## Background
A supplier of machine parts sells online to small machine builders. It needs a compact double-acting air cylinder for pushing, clamping and lifting where length is scarce. Cylinders travel as single parcels, and many returns come from dirt in the ports, leaks or a wrongly identified type.

## Goals
- Stroke of 30 mm, powered both ways.
- Clamp against 786 N with air at 0.5 MPa.
- Move 50 kg, level or upright, at up to 135 mm/s, or 3.4 kg at up to 500 mm/s. The load rides on the machine's own guide. The cylinder stops it at both ends.
- Last 2 million double strokes.
- Allow worn seals to be replaced with hand tools.
- Arrive clean inside, with a place for type and pressure limit that can be read once mounted.
- Cost no more than €25 to make, at 10,000 a year.

## Constraints
- Filtered air from 0.05 to 1.0 MPa, proof pressure 1.5 MPa, -10 to 60 °C.
- Body at most 70 mm long, 72 mm wide and 80 mm high, everything on it included. Total mass at most 750 g.
- Mounts flat at either end with four M6 socket head screws (ISO 4762) on a 50 mm square.
- Air connections take R1/4 fittings to ISO 7-1.
- The moving end carries a male M18 x 1.5 thread, 26 mm long. Its tip stands 33.5 mm ahead of the front mounting face when retracted. The user's fitting must lock on it with ordinary spanners.
- Misalignment may put 20 N sideways on the tip.
- The body must also suit a later sensing version with round 4 mm switches on any of its four sides. This version senses nothing.

# The design

## What the load asks of the bore

Friction and pressure loss need a reserve, so I load the cylinder to 0.8 of its theoretical thrust at most. The 786 N clamp then needs about 980 N at 0.5 MPa.

| Bore | Thrust at 0.5 MPa | Verdict |
|---|---|---|
| 40 mm | 628 N | Too weak |
| 50 mm | 982 N | Chosen |
| 63 mm | 1,559 N | Leaves 0.55 mm between bore and the 6.6 mm screw holes on the 50 mm square |

At 1.0 MPa the piston pushes with 1,963 N. With a 20 mm rod it pulls with 1,649 N, or 825 N at 0.5 MPa. Lifting 50 kg takes 490 N, so either direction will do.

The harder load is the stop: ½ × 50 kg × (0.135 m/s)² = 0.46 J. The light, fast load gives about the same once the rod and piston are counted.

## Fitting 30 mm of travel into 70 mm

| Layout | Body length | Verdict |
|---|---|---|
| Two end covers with the ports in them | 2 × 19.3 + 30 + 6.3 = 74.9 mm, with 3 mm of metal each side of a port | Too long |
| Tube open at both ends, two covers held by rings | 55.5 + 14 = 69.5 mm | Just fits, but adds a cover, ring, gasket and leak path |
| Blind bore, one front collar | 60.5 mm | Chosen |

The cost aim decides between the last two. The blind bore turns about 300 g of aluminium into chips, but saves three pieces and their assembly.

The length divides into 19.2 mm for the collar, 30 for travel, 6.3 for the piston's centre and 5 for the rear wall. At proof pressure that wall sees about 0.75 × 1.5 × 25² / 5² = 28 MPa, against a yield of some 170 MPa. The piston's blow is harder on it. With nothing behind the wall, my estimate of 12 kN gives 3 × 12,000 / (2π × 5²) × 0.74 = 170 MPa at its edge, right at yield. The wall must get thicker, and 9.5 mm of length is free.

## A section that carries screws, ports and switches

Four lobes of 7 mm radius surround the screws and make the body 64 mm square. Counterbores 11 mm wide and 8 deep sink the heads at either end. Between the lobes the faces drop by 3 mm, which saves metal and leaves a 4 mm wall.

That wall is too thin for a port, so a ridge rises to 39 mm from the axis. Each port is 11.1 mm deep, for the longest fitting. A 3 mm drilling leads on from its floor into the bore.

Two slots in each face take the later switches. Their mouths are narrower than their round bottoms, which an extrusion gives at no extra cost. Milling them into a block would take eight undercutting passes.

The front port passes over the retaining ring's groove with 0.9 mm between them. As a 2.15 mm strip held at both edges, this web sees 1.5 × 2.15² / (2 × 0.9²) = 4 MPa at proof.

## Closing the front with a ring

A screwed gland needs two large threads and a lock. A bolted cover needs more screws in corners that are already taken. A DIN 472 ring needs only a groove, cut while the bore is turned.

With the piston against the collar at proof pressure, the ring carries 2,945 N. With the ring's gap taken off, the groove's shoulder has about 228 mm², so it bears 13 MPa.

The mouth is 51 mm wide, as is the free piston seal, so the seals pass the groove without dropping into it. A 20° cone then squeezes them into the bore and seats the collar.

## Metal stops and clear air passages

The piston meets the collar's hub going out and the rear wall coming back. Rubber bumpers would soften both blows, but add pieces and length. I leave them out for cost, but whether the metal stands the harder stop is still open.

A dish in the piston's front takes in the hub, so a 10 mm bushing fits without lengthening the body. The bushing sits 0.5 mm below the hub's face, out of the blow.

In use, the piston seal never crosses a drilling. At the rear stop the piston covers about half of one, and a raised land keeps the rest open.

## Rod, guide and joint

The seal and bushing must pass over the M18 thread, so the shank is 20 mm. The rod seal's free lips measure 19.4 mm and clear the thread.

The piston pushes on a shoulder. For the pull, a nut behind the piston would add its height to the body's length, so the rod's end is swaged into a countersink instead. That cone has 73 mm² of projected area, and 1,649 N gives 23 MPa. At the outward stop it also holds back the load, so it takes that blow too: 12 kN would give 164 MPa, and its fatigue is still to be worked out. The joint can't be undone, so rod and piston are replaced together.

Extended, the tip is 77 mm ahead of the bushing's middle. The 20 N side load puts 20 × 77 / (20 × 9.6² / 6) = 5 MPa on the bushing's edge. At 500 mm/s that is hard use for a greased bush.

## Pieces and processes at 10,000 a year

| Piece | Material | Process |
|---|---|---|
| Body | Aluminium 6063-T6 | Extruded solid, sawn, bored, drilled, tapped, honed, hard anodised |
| Collar | Aluminium A380 | Die-cast, turned, painted |
| Rod | Steel C45 | Turned, threaded, milled, ground, hard chromed |
| Piston | Aluminium 6061-T6 | Turned |
| Rod nut | Steel C10C | Cold-formed, tapped, zinc plated |
| Port caps, 2 | LDPE | Injection moulded |
| Label | PET film | Die-cut |
| Bushing | Steel-backed bronze with PTFE | Bought, ISO 3547, 20 x 23 x 10 |
| Retaining ring | Spring steel | Bought, DIN 472, 51 x 2 |
| Rod seal, piston seal, gasket | NBR | Bought |

Casting the collar close to shape saves most of the chips that a 52 mm bar would give. The bore is honed to 50.04 mm, because the anodising closes it by 0.025.

## Assembly, hoses and repair

1. Press the piston onto the rod, swage the end and fit the piston seal.
2. Press the bushing into the collar; fit the rod seal and gasket.
3. Slide the collar over the rod's thread and push both into the greased bore.
4. Fit the ring, test for leaks, then add nut, label and caps.

For new seals, the user removes the fitting, nut and ring and draws everything out at the front. Hoses, valve and throttles belong to the machine. There are no cables.

## Check against the brief

| Target | Verdict |
|---|---|
| Stroke 30 mm | Met; the collar's 0.2 mm float adds to it |
| 786 N clamp at 0.5 MPa | Met on thrust: 982 N. Pulling, 825 N leaves under 5% for friction, so the buyer must confirm that the clamp pushes |
| 50 kg, level or upright | Met on force at 0.5 MPa: 825 N in the weaker direction, against 490 N |
| Stops at 135 and 500 mm/s | To be tested. I estimate blows of up to 12 kN, which may yield the metal locally at the rear drilling, the ring groove and the rod seal's groove. First the rear wall must be thickened and the stress at these places worked out |
| 500 mm/s | To be tested. Going out, 0.82 l/s leaves through some 4.4 mm² beside the collar, at about 190 m/s. A choked hole passes at most some 200 m/s of chamber air, less its contraction, so the 2 mm² or so that the collar's ramp adds is needed too. If the test still falls short, the drilling or the ramp must open wider |
| 0.05 MPa | To be tested; 82 N must overcome the seals coming back |
| 2 million double strokes | To be tested. The rod has no separate wiper, and fatigue from the blows must be calculated beforehand |
| 20 N sideways | To be tested for wear. The bush's limit must cover 5 MPa × 0.5 m/s = 2.5 MPa·m/s, or it must be longer |
| Proof pressure | To be tested. Stress is low in wall and web; each unit's leak test must find porosity in the collar's 7.3 mm thick flange |
| -10 to 60 °C | To be tested with the chosen NBR and grease |
| Body size | Met: 60.5 long, 64.1 wide with the label, 72 high with caps |
| 750 g | Met by estimate: 570 g |
| M6 mounting | Met at both ends; collar and ring stay behind the front face |
| R1/4 fittings | Met: 6.6 mm of thread and a 0.4 mm chamfer make 7.0 mm, and ISO 7-1 asks 6.7. It counts a chamfer of up to one pitch, here 1.34 mm, as thread. Whether fittings seal is to be tested |
| Rod thread, tip and locking | Thread and tip met: M18 x 1.5, 26 long, tip at 33.5 mm. A jam nut locks the fitting, and the rod's 17 mm flats take a spanner up to 7 mm thick; ordinary ones have yet to be checked against that |
| Switches | Met: two 4.3 mm slots on each side |
| Seal replacement | Met: ring pliers and spanners |
| Clean arrival, marking | Caps close both ports; their hold in a parcel is to be tested. Marking met: the label gives 26 x 15 mm for print |
| €25 | Not costed; prices for 10,000 a year are needed before release. The single cover, extrusion, cast collar and swaged joint serve it |

design.py (build123d, millimetres) builds the pieces and their assembly, and ends with product, the parts list, where each made piece names the folder of its shop programs. Its other words: bodies: what moves as one, the first standing still; joins: how the copies of a body hold; joints: a tree, each at 0 in the pose drawn; holds_by: the pair that keeps a setting, or hand, or load; loose: taken away before the rest moves; flexible: thin and springy; stops: copies that meet at the end of a range; order: each copy with the way it comes from, and how far; show: about six seconds of the product at work; stands: false if it is held, hung or bolted down; mounted: what a wall, door or bench holds; set: formed after fitting; comes_out: pulls right out; yearly: how many are made in a year; spec: the ratings, loads, sizes and flows of such a product; drives: what moves each axis; tools: tool points with their payload.

FILE: design.py
"""Pieces on the bore's axis are built along Z, with z = 0 at the body's front face, +Z to the rear and +Y up."""

from math import copysign, cos, pi, radians, sin, sqrt, tan

from build123d import *


# Ratings
BORE = 50
STROKE = 30
WORKING_MPA, HIGHEST_MPA, PROOF_MPA = 0.5, 1.0, 1.5
RATED_N, PEAK_N = (round(mpa * pi * BORE**2 / 4) for mpa in (WORKING_MPA, HIGHEST_MPA))  # going out; 0.84 of it coming back
# Three limits that all hold at once: the stops' energy allows the full payload 135 mm/s, and 3.4 kg the highest speed.
PAYLOAD_KG, HIGHEST_MM_S, STOP_JOULES = 50, 500, 0.46
PAYLOAD_MM_S = int(1000 * sqrt(2 * STOP_JOULES / PAYLOAD_KG))

# Edges
EDGE, FINE_EDGE = 0.3, 0.2  # broken edges
LEAD = 0.5  # lead-in chamfers
SEAL_RAMP = 30  # degrees, on the rod where its seal passes
BORE_RAMP = 20  # degrees, where the piston seal and the gasket enter the bore

# Body: extruded section
SIDE = 64
LENGTH = 60.5
BOLT_PITCH = 50
LOBE_R = (SIDE - BOLT_PITCH) / 2
WAIST_DEPTH, WAIST_W = 3, 38.4  # the recessed faces, between 45 degree ramps
WAIST = SIDE / 2 - WAIST_DEPTH
RIDGE_H = 7
RIDGE_W, RIDGE_LEAN = 19, 5
RIDGE_TOP = SIDE / 2 + RIDGE_H
SLOT_PITCH, SLOT_MOUTH = 29.2, 3.1
SLOT_D, SLOT_SINK = 4.3, 2.2
CORNER_R, LIP_R = 0.8, 0.3

# Body: machining
HONED_D = BORE + 0.04  # honed to Ra 0.2; the hard anodising closes it by 0.025, to H8
BOLT_HOLE_D, COUNTERBORE_D, COUNTERBORE_DEPTH = 6.6, 11, 8  # for ISO 4762 M6 from either end
REAR_WALL = 5
FLOOR_Z = LENGTH - REAR_WALL
MOUTH_D, STEP_Z = 51, 7.8  # from here a cone leads the seals into the bore and seats the collar
MOUTH_LEAD = 0.7
RING_GROOVE_D, RING_GROOVE_W, RING_Z = 54, 2.15, 4.5  # groove and edge margin to DIN 472 for a 51 bore
RUN_OUT_D, RUN_OUT_L = 50.4, 3  # for the hone, behind the piston seal's track
FLOOR_R = 2  # root of the rear wall, which takes the piston's blow
PORT_INSET = 10.5
PORT_Z = (PORT_INSET, LENGTH - PORT_INSET)
PORT_D, PORT_PITCH = 13.157, 1.337  # Rc1/4 to ISO 7-1, tapped parallel (Rp1/4) for the same R1/4 fittings
# The thread runs out freely into a relief. For that form ISO 7-1 asks 6.7 of full thread, and 11 of room for the longest fitting.
PORT_CORE_D, PORT_DEPTH, PORT_THREAD, PORT_SINK_D, PORT_RELIEF_D = 11.5, 11.1, 7, 14, 13.3
# No fitting reaches the floor. The front one bridges the ring groove 0.9 thick, and is bent with 4 MPa at proof pressure.
DRILLING_D, DRILLING_OFFSET = 3, 3.8  # from each port's floor into its end of the bore
DRILLING_Z = (PORT_Z[0] + DRILLING_OFFSET, PORT_Z[1] + DRILLING_OFFSET)

# Retaining ring, DIN 472 51 x 2, as it sits in its groove
RING_T, RING_BACK, RING_OFFSET = 2, 4.7, 1  # thickness, widest section, offset of the inner edge
LUG_CIRCLE_R, LUG_ANGLE, LUG_R, LUG_HOLE_D, LUG_BLEND_R = 23.5, 24, 3.2, 2.5, 3

# Collar
COLLAR_PLAY = 0.1  # on the diameter, in mouth and bore
BOSS_D, BOSS_Z, BOSS_ROOT_R = 35, 0.5, 1.2
FLANGE_D = MOUTH_D - COLLAR_PLAY
COLLAR_FLOAT = 0.2  # lets the ring seat at all tolerances; under air it adds to the stroke (+1/0)
FLANGE_Z = RING_Z + RING_T + COLLAR_FLOAT
SPIGOT_END_Z, HUB_END_Z, HUB_D = 14, 19.2, 30  # the hub carries the bushing into the piston's dish, and is its front stop
HUB_ROOT_R = 1.2  # the piston's blow passes here into the flange
SPIGOT_LEAD_L, SPIGOT_LEAD_H = 1, 0.6  # ramp for the gasket; it also opens the front drilling
RECESS_D, RECESS_DEPTH = 23.5, 1.1  # cone round the rod, through which the seal is folded in
THROAT_D, THROAT_EDGE = 20.5, 0.1  # on both sides of the rod seal: it backs the heel to within 0.3 of the rod
ROD_GROOVE_D, ROD_GROOVE_W, ROD_GROOVE_Z = 26, 4, 2.2
GASKET_GROOVE_D, GASKET_GROOVE_W, GASKET_GROOVE_Z = 46.8, 2.65, 9.7  # squeezes the cord by a fifth

# Bushing: wrapped bush to ISO 3547, 20 x 23 x 10, in an H7 seat
BUSH_D, BUSH_L, BUSH_PRESS = 23, 10, 0.05
BUSH_SINK = 0.5  # under the hub's stop face, so that the piston clears the longest bush (+0.25)
BUSH_Z = HUB_END_Z - BUSH_SINK - BUSH_L
BUSH_PLAY = 0.02  # its bore over the nominal size, once pressed in

# Rod
ROD_D = 20
ROD_PLAY = 0.07  # as ground; the chrome brings it to f8
TIP_Z = -33.5
THREAD_D, THREAD_PITCH, THREAD_L = 18, 1.5, 26
TIP_CHAMFER = 1.2
NECK_D, NECK_L = 17, 1.4
FLATS_AF, FLATS_END_Z = 17, -0.5  # for a 17 mm spanner
ROD_TURN = 36
SPIGOT_D, SPIGOT_PRESS = 14, 0.04
SWAGE_D, SWAGE_L, SWAGE_SINK = 17, 2, 0.3  # the rod's end, spread into the piston's countersink

# Piston, at the rear stop
PISTON_Z = HUB_END_Z + STROKE
PISTON_D = BORE - 0.2
STOP_D, DISH_DEPTH, REAR_STOP_H = 32, 3.2, 1.5  # a dish in front, a raised land behind; both keep the drillings open
PISTON_GROOVE_D, PISTON_GROOVE_W = 42, 3.2
RIM_Z = (PISTON_Z - DISH_DEPTH, FLOOR_Z - REAR_STOP_H)
PISTON_SEAL_Z = sum(RIM_Z) / 2
ROD_END_Z = FLOOR_Z - SWAGE_SINK

# Seals, drawn at their free sizes and so into what they press on
GASKET_BORE, GASKET_CORD = 46.5, 2
ROD_SEAL_L, ROD_SEAL_HEEL, ROD_SEAL_LIP, ROD_SEAL_FLARE = 3.6, 1.9, 0.8, 0.3  # lips squeezed by 16%
PISTON_SEAL_H, PISTON_SEAL_W, PISTON_SEAL_FOOT, CROWN_W = 4.5, 2.8, 1.2, 1.7  # squeezed by 11%
SEAL_RIBS, SEAL_RIB_W = 12, 1.5  # between the grease pockets

# Rod nut
NUT_AF, NUT_T, NUT_FACE_D, NUT_BEVEL = 26.5, 11, 25, 30  # for a 27 mm spanner
NUT_SINK_D = 19
NUT_FROM_TIP, NUT_TURN = 8, -10
NUT_TURNS_ON = (THREAD_L - NUT_FROM_TIP - NUT_T) / THREAD_PITCH
NUT_TURNS_OFF = (NUT_FROM_TIP + NUT_T) // THREAD_PITCH + 1

# Port cap
CAP_D, CAP_T = 16, 1
PLUG_D, PLUG_L, PLUG_WALL, PLUG_DRAFT = 11.8, 4, 0.8, 1  # short taper plug, gripped by the port's first two thread crests

# Label
LABEL_Z, LABEL_L, LABEL_T, LABEL_R = 20, 26, 0.1, 1
LABEL_LEG = 2.2  # on the flat to each side of the lobe's round


def slope(degrees):
    return tan(radians(degrees))


def half_section(points):
    """A closed outline of (radius, z) points, ready to revolve about Z."""
    with BuildSketch(Plane.XZ) as section:
        with BuildLine():
            Polyline(*points, close=True)
        make_face()
    return section.sketch


def body_section():
    """The extruded profile: four lobes, recessed faces, port ridge and eight switch slots."""
    foot = (Align.CENTER, Align.MIN)
    ridge_h = RIDGE_TOP - WAIST
    with BuildSketch() as section:
        RectangleRounded(SIDE, SIDE, LOBE_R)
        with PolarLocations(SIDE / 2, 4):
            Trapezoid(WAIST_W + 2 * WAIST_DEPTH, WAIST_DEPTH, 45, rotation=90, align=foot, mode=Mode.SUBTRACT)
        with Locations((0, WAIST)):
            Trapezoid(RIDGE_W + 2 * ridge_h * slope(RIDGE_LEAN), ridge_h, 90 - RIDGE_LEAN, align=foot)
        fillet(section.vertices().filter_by(lambda v: min(abs(v.X), abs(v.Y)) < BOLT_PITCH / 2 - 1), CORNER_R)
        with PolarLocations(WAIST - SLOT_SINK, 4):
            with GridLocations(0, SLOT_PITCH, 1, 2):
                Circle(SLOT_D / 2, mode=Mode.SUBTRACT)
                Rectangle(SLOT_D, SLOT_MOUTH, align=(Align.MIN, Align.CENTER), mode=Mode.SUBTRACT)
        lips = section.vertices().filter_by(lambda v: 1 < abs(min(abs(v.X), abs(v.Y)) - SLOT_PITCH / 2) < 2)
        fillet(lips, LIP_R)
    return section.sketch


def on_seat(radius):
    """The point at that radius of the cone between the mouth and the bore."""
    return radius, STEP_Z + (MOUTH_D / 2 - radius) / slope(BORE_RAMP)


def bore_outline(bore=HONED_D):
    """(radius, z) from the body's mouth to its floor, without the ring groove and the floor's root radius."""
    run_out_z, ramp = FLOOR_Z - RUN_OUT_L, (RUN_OUT_D - bore) / 2 / slope(BORE_RAMP)
    return [(MOUTH_D / 2 + MOUTH_LEAD, 0), (MOUTH_D / 2, MOUTH_LEAD), on_seat(MOUTH_D / 2), on_seat(bore / 2),
            (bore / 2, run_out_z - ramp), (RUN_OUT_D / 2, run_out_z), (RUN_OUT_D / 2, FLOOR_Z)]


def make_body():
    front, rear = Plane(origin=(0, 0, 0), z_dir=(0, 0, -1)), Plane.XY.offset(LENGTH)
    ridge = Plane.ZX.offset(RIDGE_TOP)
    with BuildPart() as body:
        extrude(body_section(), LENGTH)
        revolve(half_section([(0, 0), *bore_outline(), (0, FLOOR_Z)]), Axis.Z, mode=Mode.SUBTRACT)
        fillet(body.edges().filter_by(lambda e: abs(e.center().Z - FLOOR_Z) < 0.01), FLOOR_R)
        with BuildSketch(Plane.XY.offset(RING_Z)):
            Circle(RING_GROOVE_D / 2)
        extrude(amount=RING_GROOVE_W, mode=Mode.SUBTRACT)
        with Locations(front, rear):
            with GridLocations(BOLT_PITCH, BOLT_PITCH, 2, 2):
                CounterBoreHole(BOLT_HOLE_D / 2, COUNTERBORE_D / 2, COUNTERBORE_DEPTH)
                CounterSinkHole(COUNTERBORE_D / 2, COUNTERBORE_D / 2 + FINE_EDGE, COUNTERBORE_DEPTH, 90)
        with Locations(ridge):
            with Locations(*[(z, 0) for z in PORT_Z]):
                Hole(PORT_CORE_D / 2, PORT_DEPTH)
                CounterSinkHole(PORT_D / 2, PORT_SINK_D / 2, PORT_THREAD, 90)
            with Locations(*[(z, 0) for z in DRILLING_Z]):
                Hole(DRILLING_D / 2, RIDGE_TOP - BORE / 2 + 1)
        with BuildSketch(ridge.offset(-PORT_DEPTH)):
            with Locations(*[(z, 0) for z in PORT_Z]):
                Circle(PORT_RELIEF_D / 2)
        extrude(amount=PORT_DEPTH - PORT_THREAD, mode=Mode.SUBTRACT)
    return body.part


def collar_front():
    """(radius, z) from the collar's boss out to its flange."""
    return [(BOSS_D / 2 - EDGE, BOSS_Z), (BOSS_D / 2, BOSS_Z + EDGE), (BOSS_D / 2, FLANGE_Z),
            (FLANGE_D / 2 - FINE_EDGE, FLANGE_Z), (FLANGE_D / 2, FLANGE_Z + FINE_EDGE)]


def collar_back():
    """(radius, z) from the collar's hub out to its flange."""
    flange, spigot = FLANGE_D / 2, (BORE - COLLAR_PLAY) / 2
    return [(HUB_D / 2, HUB_END_Z), (HUB_D / 2 + LEAD, SPIGOT_END_Z), (spigot - SPIGOT_LEAD_H, SPIGOT_END_Z),
            (spigot, SPIGOT_END_Z - SPIGOT_LEAD_L), on_seat(spigot), on_seat(flange)]


def collar_seat():
    """(radius, z) from the mouth of the bushing's seat to its shoulder."""
    return [(BUSH_D / 2 + EDGE, HUB_END_Z), (BUSH_D / 2, HUB_END_Z - 2 * LEAD), (BUSH_D / 2, BUSH_Z), (THROAT_D / 2, BUSH_Z)]


def collar_recess():
    """(radius, z) from the boss's face in to the throat."""
    return [(RECESS_D / 2, BOSS_Z), (THROAT_D / 2, BOSS_Z + RECESS_DEPTH)]


def make_collar():
    """Solid from hub to flange, where it carries the piston's blow to the retaining ring."""

    def circle_at(diameter, z):
        circles = collar.edges().filter_by(GeomType.CIRCLE)
        return circles.filter_by(lambda e: abs(2 * e.radius - diameter) + abs(e.arc_center.Z - z) < 0.01)

    with BuildPart() as collar:
        revolve(half_section([*collar_front(), *reversed(collar_back()), *collar_seat(), *reversed(collar_recess())]), Axis.Z)
        fillet(circle_at(BOSS_D, FLANGE_Z), BOSS_ROOT_R)
        fillet(circle_at(HUB_D + 2 * LEAD, SPIGOT_END_Z), HUB_ROOT_R)
        with BuildSketch(Plane.XY.offset(ROD_GROOVE_Z)):
            Circle(ROD_GROOVE_D / 2)
        extrude(amount=ROD_GROOVE_W, mode=Mode.SUBTRACT)
        chamfer(circle_at(THROAT_D, ROD_GROOVE_Z), THROAT_EDGE)
        with BuildSketch(Plane.XY.offset(GASKET_GROOVE_Z)):
            Circle(MOUTH_D / 2)
            Circle(GASKET_GROOVE_D / 2, mode=Mode.SUBTRACT)
        extrude(amount=GASKET_GROOVE_W, mode=Mode.SUBTRACT)
    return collar.part


def make_bushing():
    """Its butt joint is shut by the seat."""
    inner, outer = (ROD_D + BUSH_PLAY) / 2, (BUSH_D + BUSH_PRESS) / 2
    end = [(inner, FINE_EDGE), (inner + FINE_EDGE, 0), (outer - FINE_EDGE, 0), (outer, LEAD)]
    with BuildPart() as bushing:
        revolve(half_section([*end, *[(r, BUSH_L - z) for r, z in reversed(end)]]), Axis.Z)
    return bushing.part


def rod_outline():
    """(radius, z) from the rod's tip to the root of its spigot."""
    shank, neck_z = (ROD_D - ROD_PLAY) / 2, TIP_Z + THREAD_L
    run_out = (THREAD_D - NECK_D) / 2 / slope(SEAL_RAMP)
    ramp = (shank - NECK_D / 2) / slope(SEAL_RAMP)
    return [(THREAD_D / 2 - TIP_CHAMFER, TIP_Z), (THREAD_D / 2, TIP_Z + TIP_CHAMFER), (THREAD_D / 2, neck_z - run_out),
            (NECK_D / 2, neck_z), (NECK_D / 2, neck_z + NECK_L), (shank, neck_z + NECK_L + ramp),
            (shank, PISTON_Z - EDGE), (shank - EDGE, PISTON_Z), ((SPIGOT_D + SPIGOT_PRESS) / 2, PISTON_Z)]


def make_rod(end=None):
    """The rod as swaged."""
    end = end or [((SPIGOT_D + SPIGOT_PRESS) / 2, ROD_END_Z - SWAGE_L), (SWAGE_D / 2, ROD_END_Z), (0, ROD_END_Z)]
    flat, outside = FLATS_AF / 2, ROD_D / 2
    with BuildPart() as rod:
        revolve(half_section([(0, TIP_Z), *rod_outline(), *end]), Axis.Z)
        with BuildSketch(Plane.XZ):
            Polygon((flat, TIP_Z + THREAD_L + NECK_L), (outside, TIP_Z + THREAD_L + NECK_L),
                    (outside, FLATS_END_Z + (outside - flat) / slope(SEAL_RAMP)), (flat, FLATS_END_Z), align=None)
            mirror(about=Plane.YZ)
        extrude(amount=outside, both=True, mode=Mode.SUBTRACT)
    return rod.part


def piston_face(stop_z, rim_z):
    """(radius, z) from a stop face out to the piston's rim."""
    return [(STOP_D / 2, stop_z), (STOP_D / 2 + abs(rim_z - stop_z), rim_z),
            (PISTON_D / 2 - LEAD, rim_z), (PISTON_D / 2, rim_z + copysign(LEAD, PISTON_SEAL_Z - rim_z))]


def piston_countersink():
    return [(SWAGE_D / 2, FLOOR_Z), (SWAGE_D / 2, ROD_END_Z), (SPIGOT_D / 2, ROD_END_Z - SWAGE_L)]


def make_piston():
    with BuildPart() as piston:
        revolve(half_section([
            (SPIGOT_D / 2, PISTON_Z + LEAD), (SPIGOT_D / 2 + LEAD, PISTON_Z), *piston_face(PISTON_Z, RIM_Z[0]),
            *reversed(piston_face(FLOOR_Z, RIM_Z[1])), *piston_countersink()]), Axis.Z)
        with BuildSketch(Plane.XY.offset(PISTON_SEAL_Z)):
            Circle(BORE / 2)
            Circle(PISTON_GROOVE_D / 2, mode=Mode.SUBTRACT)
        extrude(amount=PISTON_GROOVE_W / 2, both=True, mode=Mode.SUBTRACT)
    return piston.part


def make_rod_nut():
    reach = NUT_AF / 2 / cos(radians(30)) + 1
    bevel, sink = (reach - NUT_FACE_D / 2) * slope(NUT_BEVEL), (NUT_SINK_D - THREAD_D) / 2
    with BuildPart() as nut:
        with BuildSketch():
            RegularPolygon(NUT_AF / 2, 6, major_radius=False)
        extrude(amount=NUT_T)
        revolve(half_section([
            (THREAD_D / 2, sink), (NUT_SINK_D / 2, 0), (NUT_FACE_D / 2, 0), (reach, bevel), (reach, NUT_T - bevel),
            (NUT_FACE_D / 2, NUT_T), (NUT_SINK_D / 2, NUT_T), (THREAD_D / 2, NUT_T - sink)]), Axis.Z, mode=Mode.INTERSECT)
    return nut.part


def make_port_cap():
    """Flange on z = 0, hollow plug below it."""
    plug, lean = PLUG_D / 2, PLUG_L * slope(PLUG_DRAFT)
    hollow = plug - lean - PLUG_WALL
    with BuildPart() as cap:
        revolve(half_section([
            (0, CAP_T), (CAP_D / 2, CAP_T), (CAP_D / 2, 0), (plug, 0), (plug - lean, EDGE - PLUG_L),
            (plug - lean - EDGE, -PLUG_L), (hollow, -PLUG_L), (hollow - lean, 0), (0, 0)]), Axis.Z)
    return cap.part


def make_label():
    """Wrapped round a lobe, whose axis is Z."""
    corner = (Align.MIN, Align.MIN)
    with BuildPart() as label:
        with BuildSketch():
            with Locations((-BOLT_PITCH / 2, -BOLT_PITCH / 2)):
                RectangleRounded(SIDE + 2 * LABEL_T, SIDE + 2 * LABEL_T, LOBE_R + LABEL_T)
                RectangleRounded(SIDE, SIDE, LOBE_R, mode=Mode.SUBTRACT)
            with Locations((-LABEL_LEG, -LABEL_LEG)):
                Rectangle(SIDE, SIDE, align=corner, mode=Mode.INTERSECT)
        extrude(amount=LABEL_L)
        fillet(label.edges().filter_by(lambda e: e.length < 2 * LABEL_T), LABEL_R)
    return label.part


def make_retaining_ring():
    outer = RING_GROOVE_D / 2
    lug_x, lug_y = LUG_CIRCLE_R * sin(radians(LUG_ANGLE)), -LUG_CIRCLE_R * cos(radians(LUG_ANGLE))
    with BuildPart() as ring:
        with BuildSketch() as outline:
            Circle(outer)
            with Locations((0, -RING_OFFSET)):
                Circle(outer - RING_BACK + RING_OFFSET, mode=Mode.SUBTRACT)
            Rectangle(2 * lug_x, RING_GROOVE_D, align=(Align.CENTER, Align.MAX), mode=Mode.SUBTRACT)
            with Locations((-lug_x, lug_y), (lug_x, lug_y)):
                Circle(LUG_R)
                Rectangle(2 * LUG_R, 2 * LUG_R, align=(Align.CENTER, Align.MAX))
                Circle(LUG_HOLE_D / 2, mode=Mode.SUBTRACT)
            Circle(outer, mode=Mode.INTERSECT)
            lug_roots = outline.vertices().filter_by(lambda v: v.Y < lug_y / 2).sort_by(lambda v: abs(v.X))[-2:]
            fillet(lug_roots, LUG_BLEND_R)
        extrude(amount=RING_T)
    return ring.part


def make_rod_seal():
    """U-cup: heel on z = 0, lips toward the pressure."""
    inner, outer = ROD_D / 2, ROD_GROOVE_D / 2
    with BuildPart() as seal:
        revolve(half_section([
            (inner, 0), (outer, 0), (outer, ROD_SEAL_HEEL), (outer + ROD_SEAL_FLARE, ROD_SEAL_L),
            (outer + ROD_SEAL_FLARE - ROD_SEAL_LIP, ROD_SEAL_L), ((inner + outer) / 2, ROD_SEAL_HEEL),
            (inner - ROD_SEAL_FLARE + ROD_SEAL_LIP, ROD_SEAL_L), (inner - ROD_SEAL_FLARE, ROD_SEAL_L),
            (inner, ROD_SEAL_HEEL)]), Axis.Z)
    return seal.part


def make_piston_seal():
    """Wide foot, round crown, and ribs between the grease pockets of both sides."""
    root, flank = PISTON_GROOVE_D / 2, PISTON_SEAL_H - CROWN_W / 2
    outward = (Align.MIN, Align.CENTER)
    with BuildPart() as seal:
        with BuildSketch(Plane.XZ):
            with Locations((root, 0)):
                Rectangle(PISTON_SEAL_FOOT, PISTON_SEAL_W, align=outward)
                Rectangle(flank, CROWN_W, align=outward)
            with Locations((root + flank, 0)):
                Circle(CROWN_W / 2)
        revolve(axis=Axis.Z)
        with PolarLocations(root + flank / 2, SEAL_RIBS, start_angle=180 / SEAL_RIBS):
            Box(flank - EDGE, SEAL_RIB_W, PISTON_SEAL_W)
    return seal.part


def make_tube_gasket():
    with BuildPart() as gasket:
        Torus((GASKET_BORE + GASKET_CORD) / 2, GASKET_CORD / 2)
    return gasket.part


AXIS_H = SIDE / 2
TOP = AXIS_H + RIDGE_TOP


def on_axis(z=0, turn=0):
    """The place z behind the front face, turned about the bore's axis."""
    return Pos(z, 0, AXIS_H) * Location(Plane.YZ) * Rot(0, 0, turn)


if __name__ == "__main__":
    port_cap = make_port_cap()
    assembly = Compound(children=[
        on_axis() * make_body(),  # Body-1
        on_axis() * make_collar(),  # Collar-1
        on_axis(BUSH_Z) * make_bushing(),  # Bushing-1
        on_axis(ROD_GROOVE_Z) * make_rod_seal(),  # Rod seal-1
        on_axis(GASKET_GROOVE_Z + GASKET_GROOVE_W / 2) * make_tube_gasket(),  # Tube gasket-1
        on_axis(RING_Z) * make_retaining_ring(),  # Retaining ring-1
        on_axis(0, ROD_TURN) * make_rod(),  # Rod-1
        on_axis() * make_piston(),  # Piston-1
        on_axis(PISTON_SEAL_Z) * make_piston_seal(),  # Piston seal-1
        on_axis(TIP_Z + NUT_FROM_TIP, NUT_TURN) * make_rod_nut(),  # Rod nut-1
        *[Pos(x, 0, TOP) * port_cap for x in PORT_Z],  # Port cap
        on_axis(LABEL_Z, 90) * Pos(BOLT_PITCH / 2, BOLT_PITCH / 2) * make_label(),  # Label-1
    ])

OUT, BACK, UP = [-1, 0, 0], [1, 0, 0], [0, 0, 1]
TIP = [TIP_Z, 0, AXIS_H]
CAPS = ("front cap", "rear cap")
CAP_LIFT = 20

product = {
    "name": "Compact air cylinder, 50 bore x 30 stroke",
    "yearly": 10000,
    "pieces": {
        "Body": {"folder": "body", "material": "aluminium 6063-T6", "finish": "anodised aluminium"},
        "Collar": {"folder": "collar", "material": "aluminium A380", "finish": "#8f9294 paint"},
        "Bushing": {"bought": f"wrapped plain bush ISO 3547 {ROD_D}x{BUSH_D}x{BUSH_L}, steel-backed bronze with PTFE, greased",
                    "material": "steel-backed bronze", "finish": "bronze", "grams": 7.5},
        "Rod": {"folder": "rod", "material": "steel C45", "finish": "steel", "set": True,
                "threads": [{"male": True, "d": THREAD_D, "pitch": THREAD_PITCH, "from": [0, 0, TIP_Z], "to": [0, 0, TIP_Z + THREAD_L]}]},
        "Piston": {"folder": "piston", "material": "aluminium 6061-T6", "finish": "aluminium"},
        "Rod nut": {"folder": "rod_nut", "material": "cold-heading steel C10C", "finish": "zinc steel",
                    "threads": [{"male": False, "d": THREAD_D, "pitch": THREAD_PITCH, "from": [0, 0, 0], "to": [0, 0, NUT_T]}]},
        "Port cap": {"folder": "port_cap", "material": "LDPE", "finish": "black plastic"},
        "Label": {"folder": "label", "material": "PET", "finish": "#ccd3dc plastic"},
        "Retaining ring": {"bought": "internal retaining ring (circlip) DIN 472 51x2, phosphated", "material": "spring steel",
                           "finish": "blackened steel", "grams": 7.8, "flexible": True},
        "Rod seal": {"bought": "pneumatic U-cup rod seal 20x26x3.6, NBR 80, 1.6 MPa", "material": "rubber NBR",
                     "finish": "black rubber", "grams": 0.9},
        "Piston seal": {"bought": "double-acting pneumatic piston seal 50x42x2.8, NBR 70, 1.6 MPa", "material": "rubber NBR",
                        "finish": "black rubber", "grams": 1.6},
        "Tube gasket": {"bought": f"ORING {GASKET_BORE}x{GASKET_CORD}", "material": "rubber NBR", "finish": "black rubber"},
    },
    "bodies": {
        "body": ["Body-1", "Collar-1", "Bushing-1", "Rod seal-1", "Tube gasket-1", "Retaining ring-1", "Label-1"],
        "rod": ["Rod-1", "Piston-1", "Piston seal-1"],
        "nut": ["Rod nut-1"],
        "front cap": ["Port cap-1"],
        "rear cap": ["Port cap-2"],
    },
    "joins": [
        ["Bushing-1", "Collar-1", "press"],
        ["Rod-1", "Piston-1", "press"],  # the ground spigot centres the piston and seals the chambers from each other
        ["Rod-1", "Piston-1", "stake"],  # the swaged cone carries the pull
        ["Label-1", "Body-1", "glue"],
    ],
    "joints": [
        # Air drives the slide; the round piston also turns without end, against seal friction alone.
        {"name": "rod", "type": "turn-slide", "on": "body", "moves": "rod", "at": [BUSH_Z + BUSH_L / 2, 0, AXIS_H],
         "axis": OUT, "range": {"slide": [0, STROKE]}},
        # A jam nut: it runs free, up to the thread's end, until it is tightened against the user's fitting.
        {"name": "nut", "type": "screw", "on": "rod", "moves": "nut", "at": TIP, "axis": OUT, "pitch": THREAD_PITCH,
         "range": [round(-360 * NUT_TURNS_ON), 360 * NUT_TURNS_OFF], "comes_out": True},
        # The shipping caps only stick in the ports, and are pulled out before air is connected.
        *[{"name": cap, "type": "slide", "on": "body", "moves": cap, "at": [x, 0, TOP], "axis": UP,
           "range": [0, CAP_LIFT], "loose": True, "holds_by": [f"Port cap-{n}", "Body-1"]}
          for n, (cap, x) in enumerate(zip(CAPS, PORT_Z), 1)],
    ],
    "stops": [
        {"joint": "rod.slide", "at": 0, "between": ["Piston-1", "Body-1"]},
        {"joint": "rod.slide", "at": STROKE, "between": ["Piston-1", "Collar-1"]},
    ],
    # Supply: filtered air, 0.05 to 1.0 MPa, from the user's five-port valve. The rear port extends, the front port retracts.
    # There is no electric part, brake or sensor, and so no cable.
    # The forces are those going out; coming back they are 825 N and 1649 N
    "drives": [{"joint": "rod.slide", "by": ["Body-1", "Piston-1"], "rated": RATED_N, "peak": PEAK_N, "speed": HIGHEST_MM_S, "brake": False}],
    # The payload rides on the machine's own guide, not on the rod; the user's exhaust throttles hold it to its speed.
    "tools": [{"on": "Rod-1", "at": TIP, "payload_kg": PAYLOAD_KG, "speed_with_payload": PAYLOAD_MM_S, "stop_joules": STOP_JOULES}],
    "order": [
        {"put": ["Body-1"]},
        {"group": "piston and rod", "steps": [
            {"put": ["Piston-1"]},
            {"put": ["Rod-1"], "from": OUT, "travel": 15},
            {"put": ["Piston seal-1"], "from": BACK, "travel": 10},
        ]},
        {"group": "collar", "steps": [
            {"put": ["Collar-1"]},
            {"put": ["Bushing-1"], "from": BACK, "travel": 15},
            {"put": ["Rod seal-1"], "from": OUT, "travel": 10},  # folded to pass the throat
            {"put": ["Tube gasket-1"], "from": BACK, "travel": 15},
        ]},
        {"group": "cartridge", "steps": [
            {"put": ["@piston and rod"]},
            {"put": ["@collar"], "from": OUT, "travel": 55},
        ]},
        {"put": ["@cartridge"], "from": OUT, "travel": 60},
        {"put": ["Retaining ring-1"], "from": OUT, "travel": 45},  # closed with pliers to pass the mouth
        {"put": ["Rod nut-1"], "from": OUT, "travel": 25},
        {"put": ["Label-1"], "from": [0, -1, 1], "travel": 10},
        {"put": ["Port cap-1", "Port cap-2"], "from": UP, "travel": CAP_LIFT},
    ],
    "stands": False,  # it does lie steady on its lobes, but works only when bolted down
    "mounted": ["Body-1"],  # by four M6 bolts of the machine that it works in
    "spec": {
        "size": [LENGTH - TIP_Z, SIDE, TOP + CAP_T],
        "grams": 570,
        "mates": [["Body-1", "Rp1/4"], ["Body-1", f"holes {BOLT_PITCH}"], ["Rod-1", f"M{THREAD_D}x{THREAD_PITCH}"]],
        "work": [{"drive": "rod.slide", "by": "fluid", "out": "rod.slide", "travel": STROKE,
                  "newtons": round(0.8 * RATED_N), "rated": RATED_N}],  # clamping, at a load ratio of 0.8
        "loads": [
            {"in": "Body-1", "bar": 10 * PROOF_MPA},
            {"on": "Piston-1", "newtons": PEAK_N, "way": OUT},
            {"on": "Rod-1", "newtons": PEAK_N, "way": BACK, "at": TIP},
            {"on": "Rod-1", "newtons": 20, "way": [0, 0, -1], "at": TIP},
        ],
        # From each port into its chamber; at its rear stop the piston half covers the drilling.
        "flows": [
            {"of": "air", "bar": 10 * HIGHEST_MPA, "in": [PORT_Z[0], 0, TOP - 3],
             "out": [HUB_END_Z + STROKE / 2, 0, AXIS_H + 0.4 * BORE], "bore": 2},
            {"of": "air", "bar": 10 * HIGHEST_MPA, "in": [PORT_Z[1], 0, TOP - 3],
             "out": [FLOOR_Z - REAR_STOP_H / 2, 0, AXIS_H + 0.4 * BORE], "bore": 1.2},
        ],
    },
    "show": [
        {"move": {cap: CAP_LIFT for cap in CAPS}, "seconds": 0.8},
        {"move": {"rod.slide": STROKE}, "seconds": 1.2},
        {"move": {"rod.turn": 90, "nut": -720}, "seconds": 1.2},
        {"move": {"rod.slide": 0}, "seconds": 1.2},
        {"move": {"rod.slide": STROKE}, "seconds": 0.8},
        {"move": {"rod.slide": 0}, "seconds": 0.8},
    ],
}
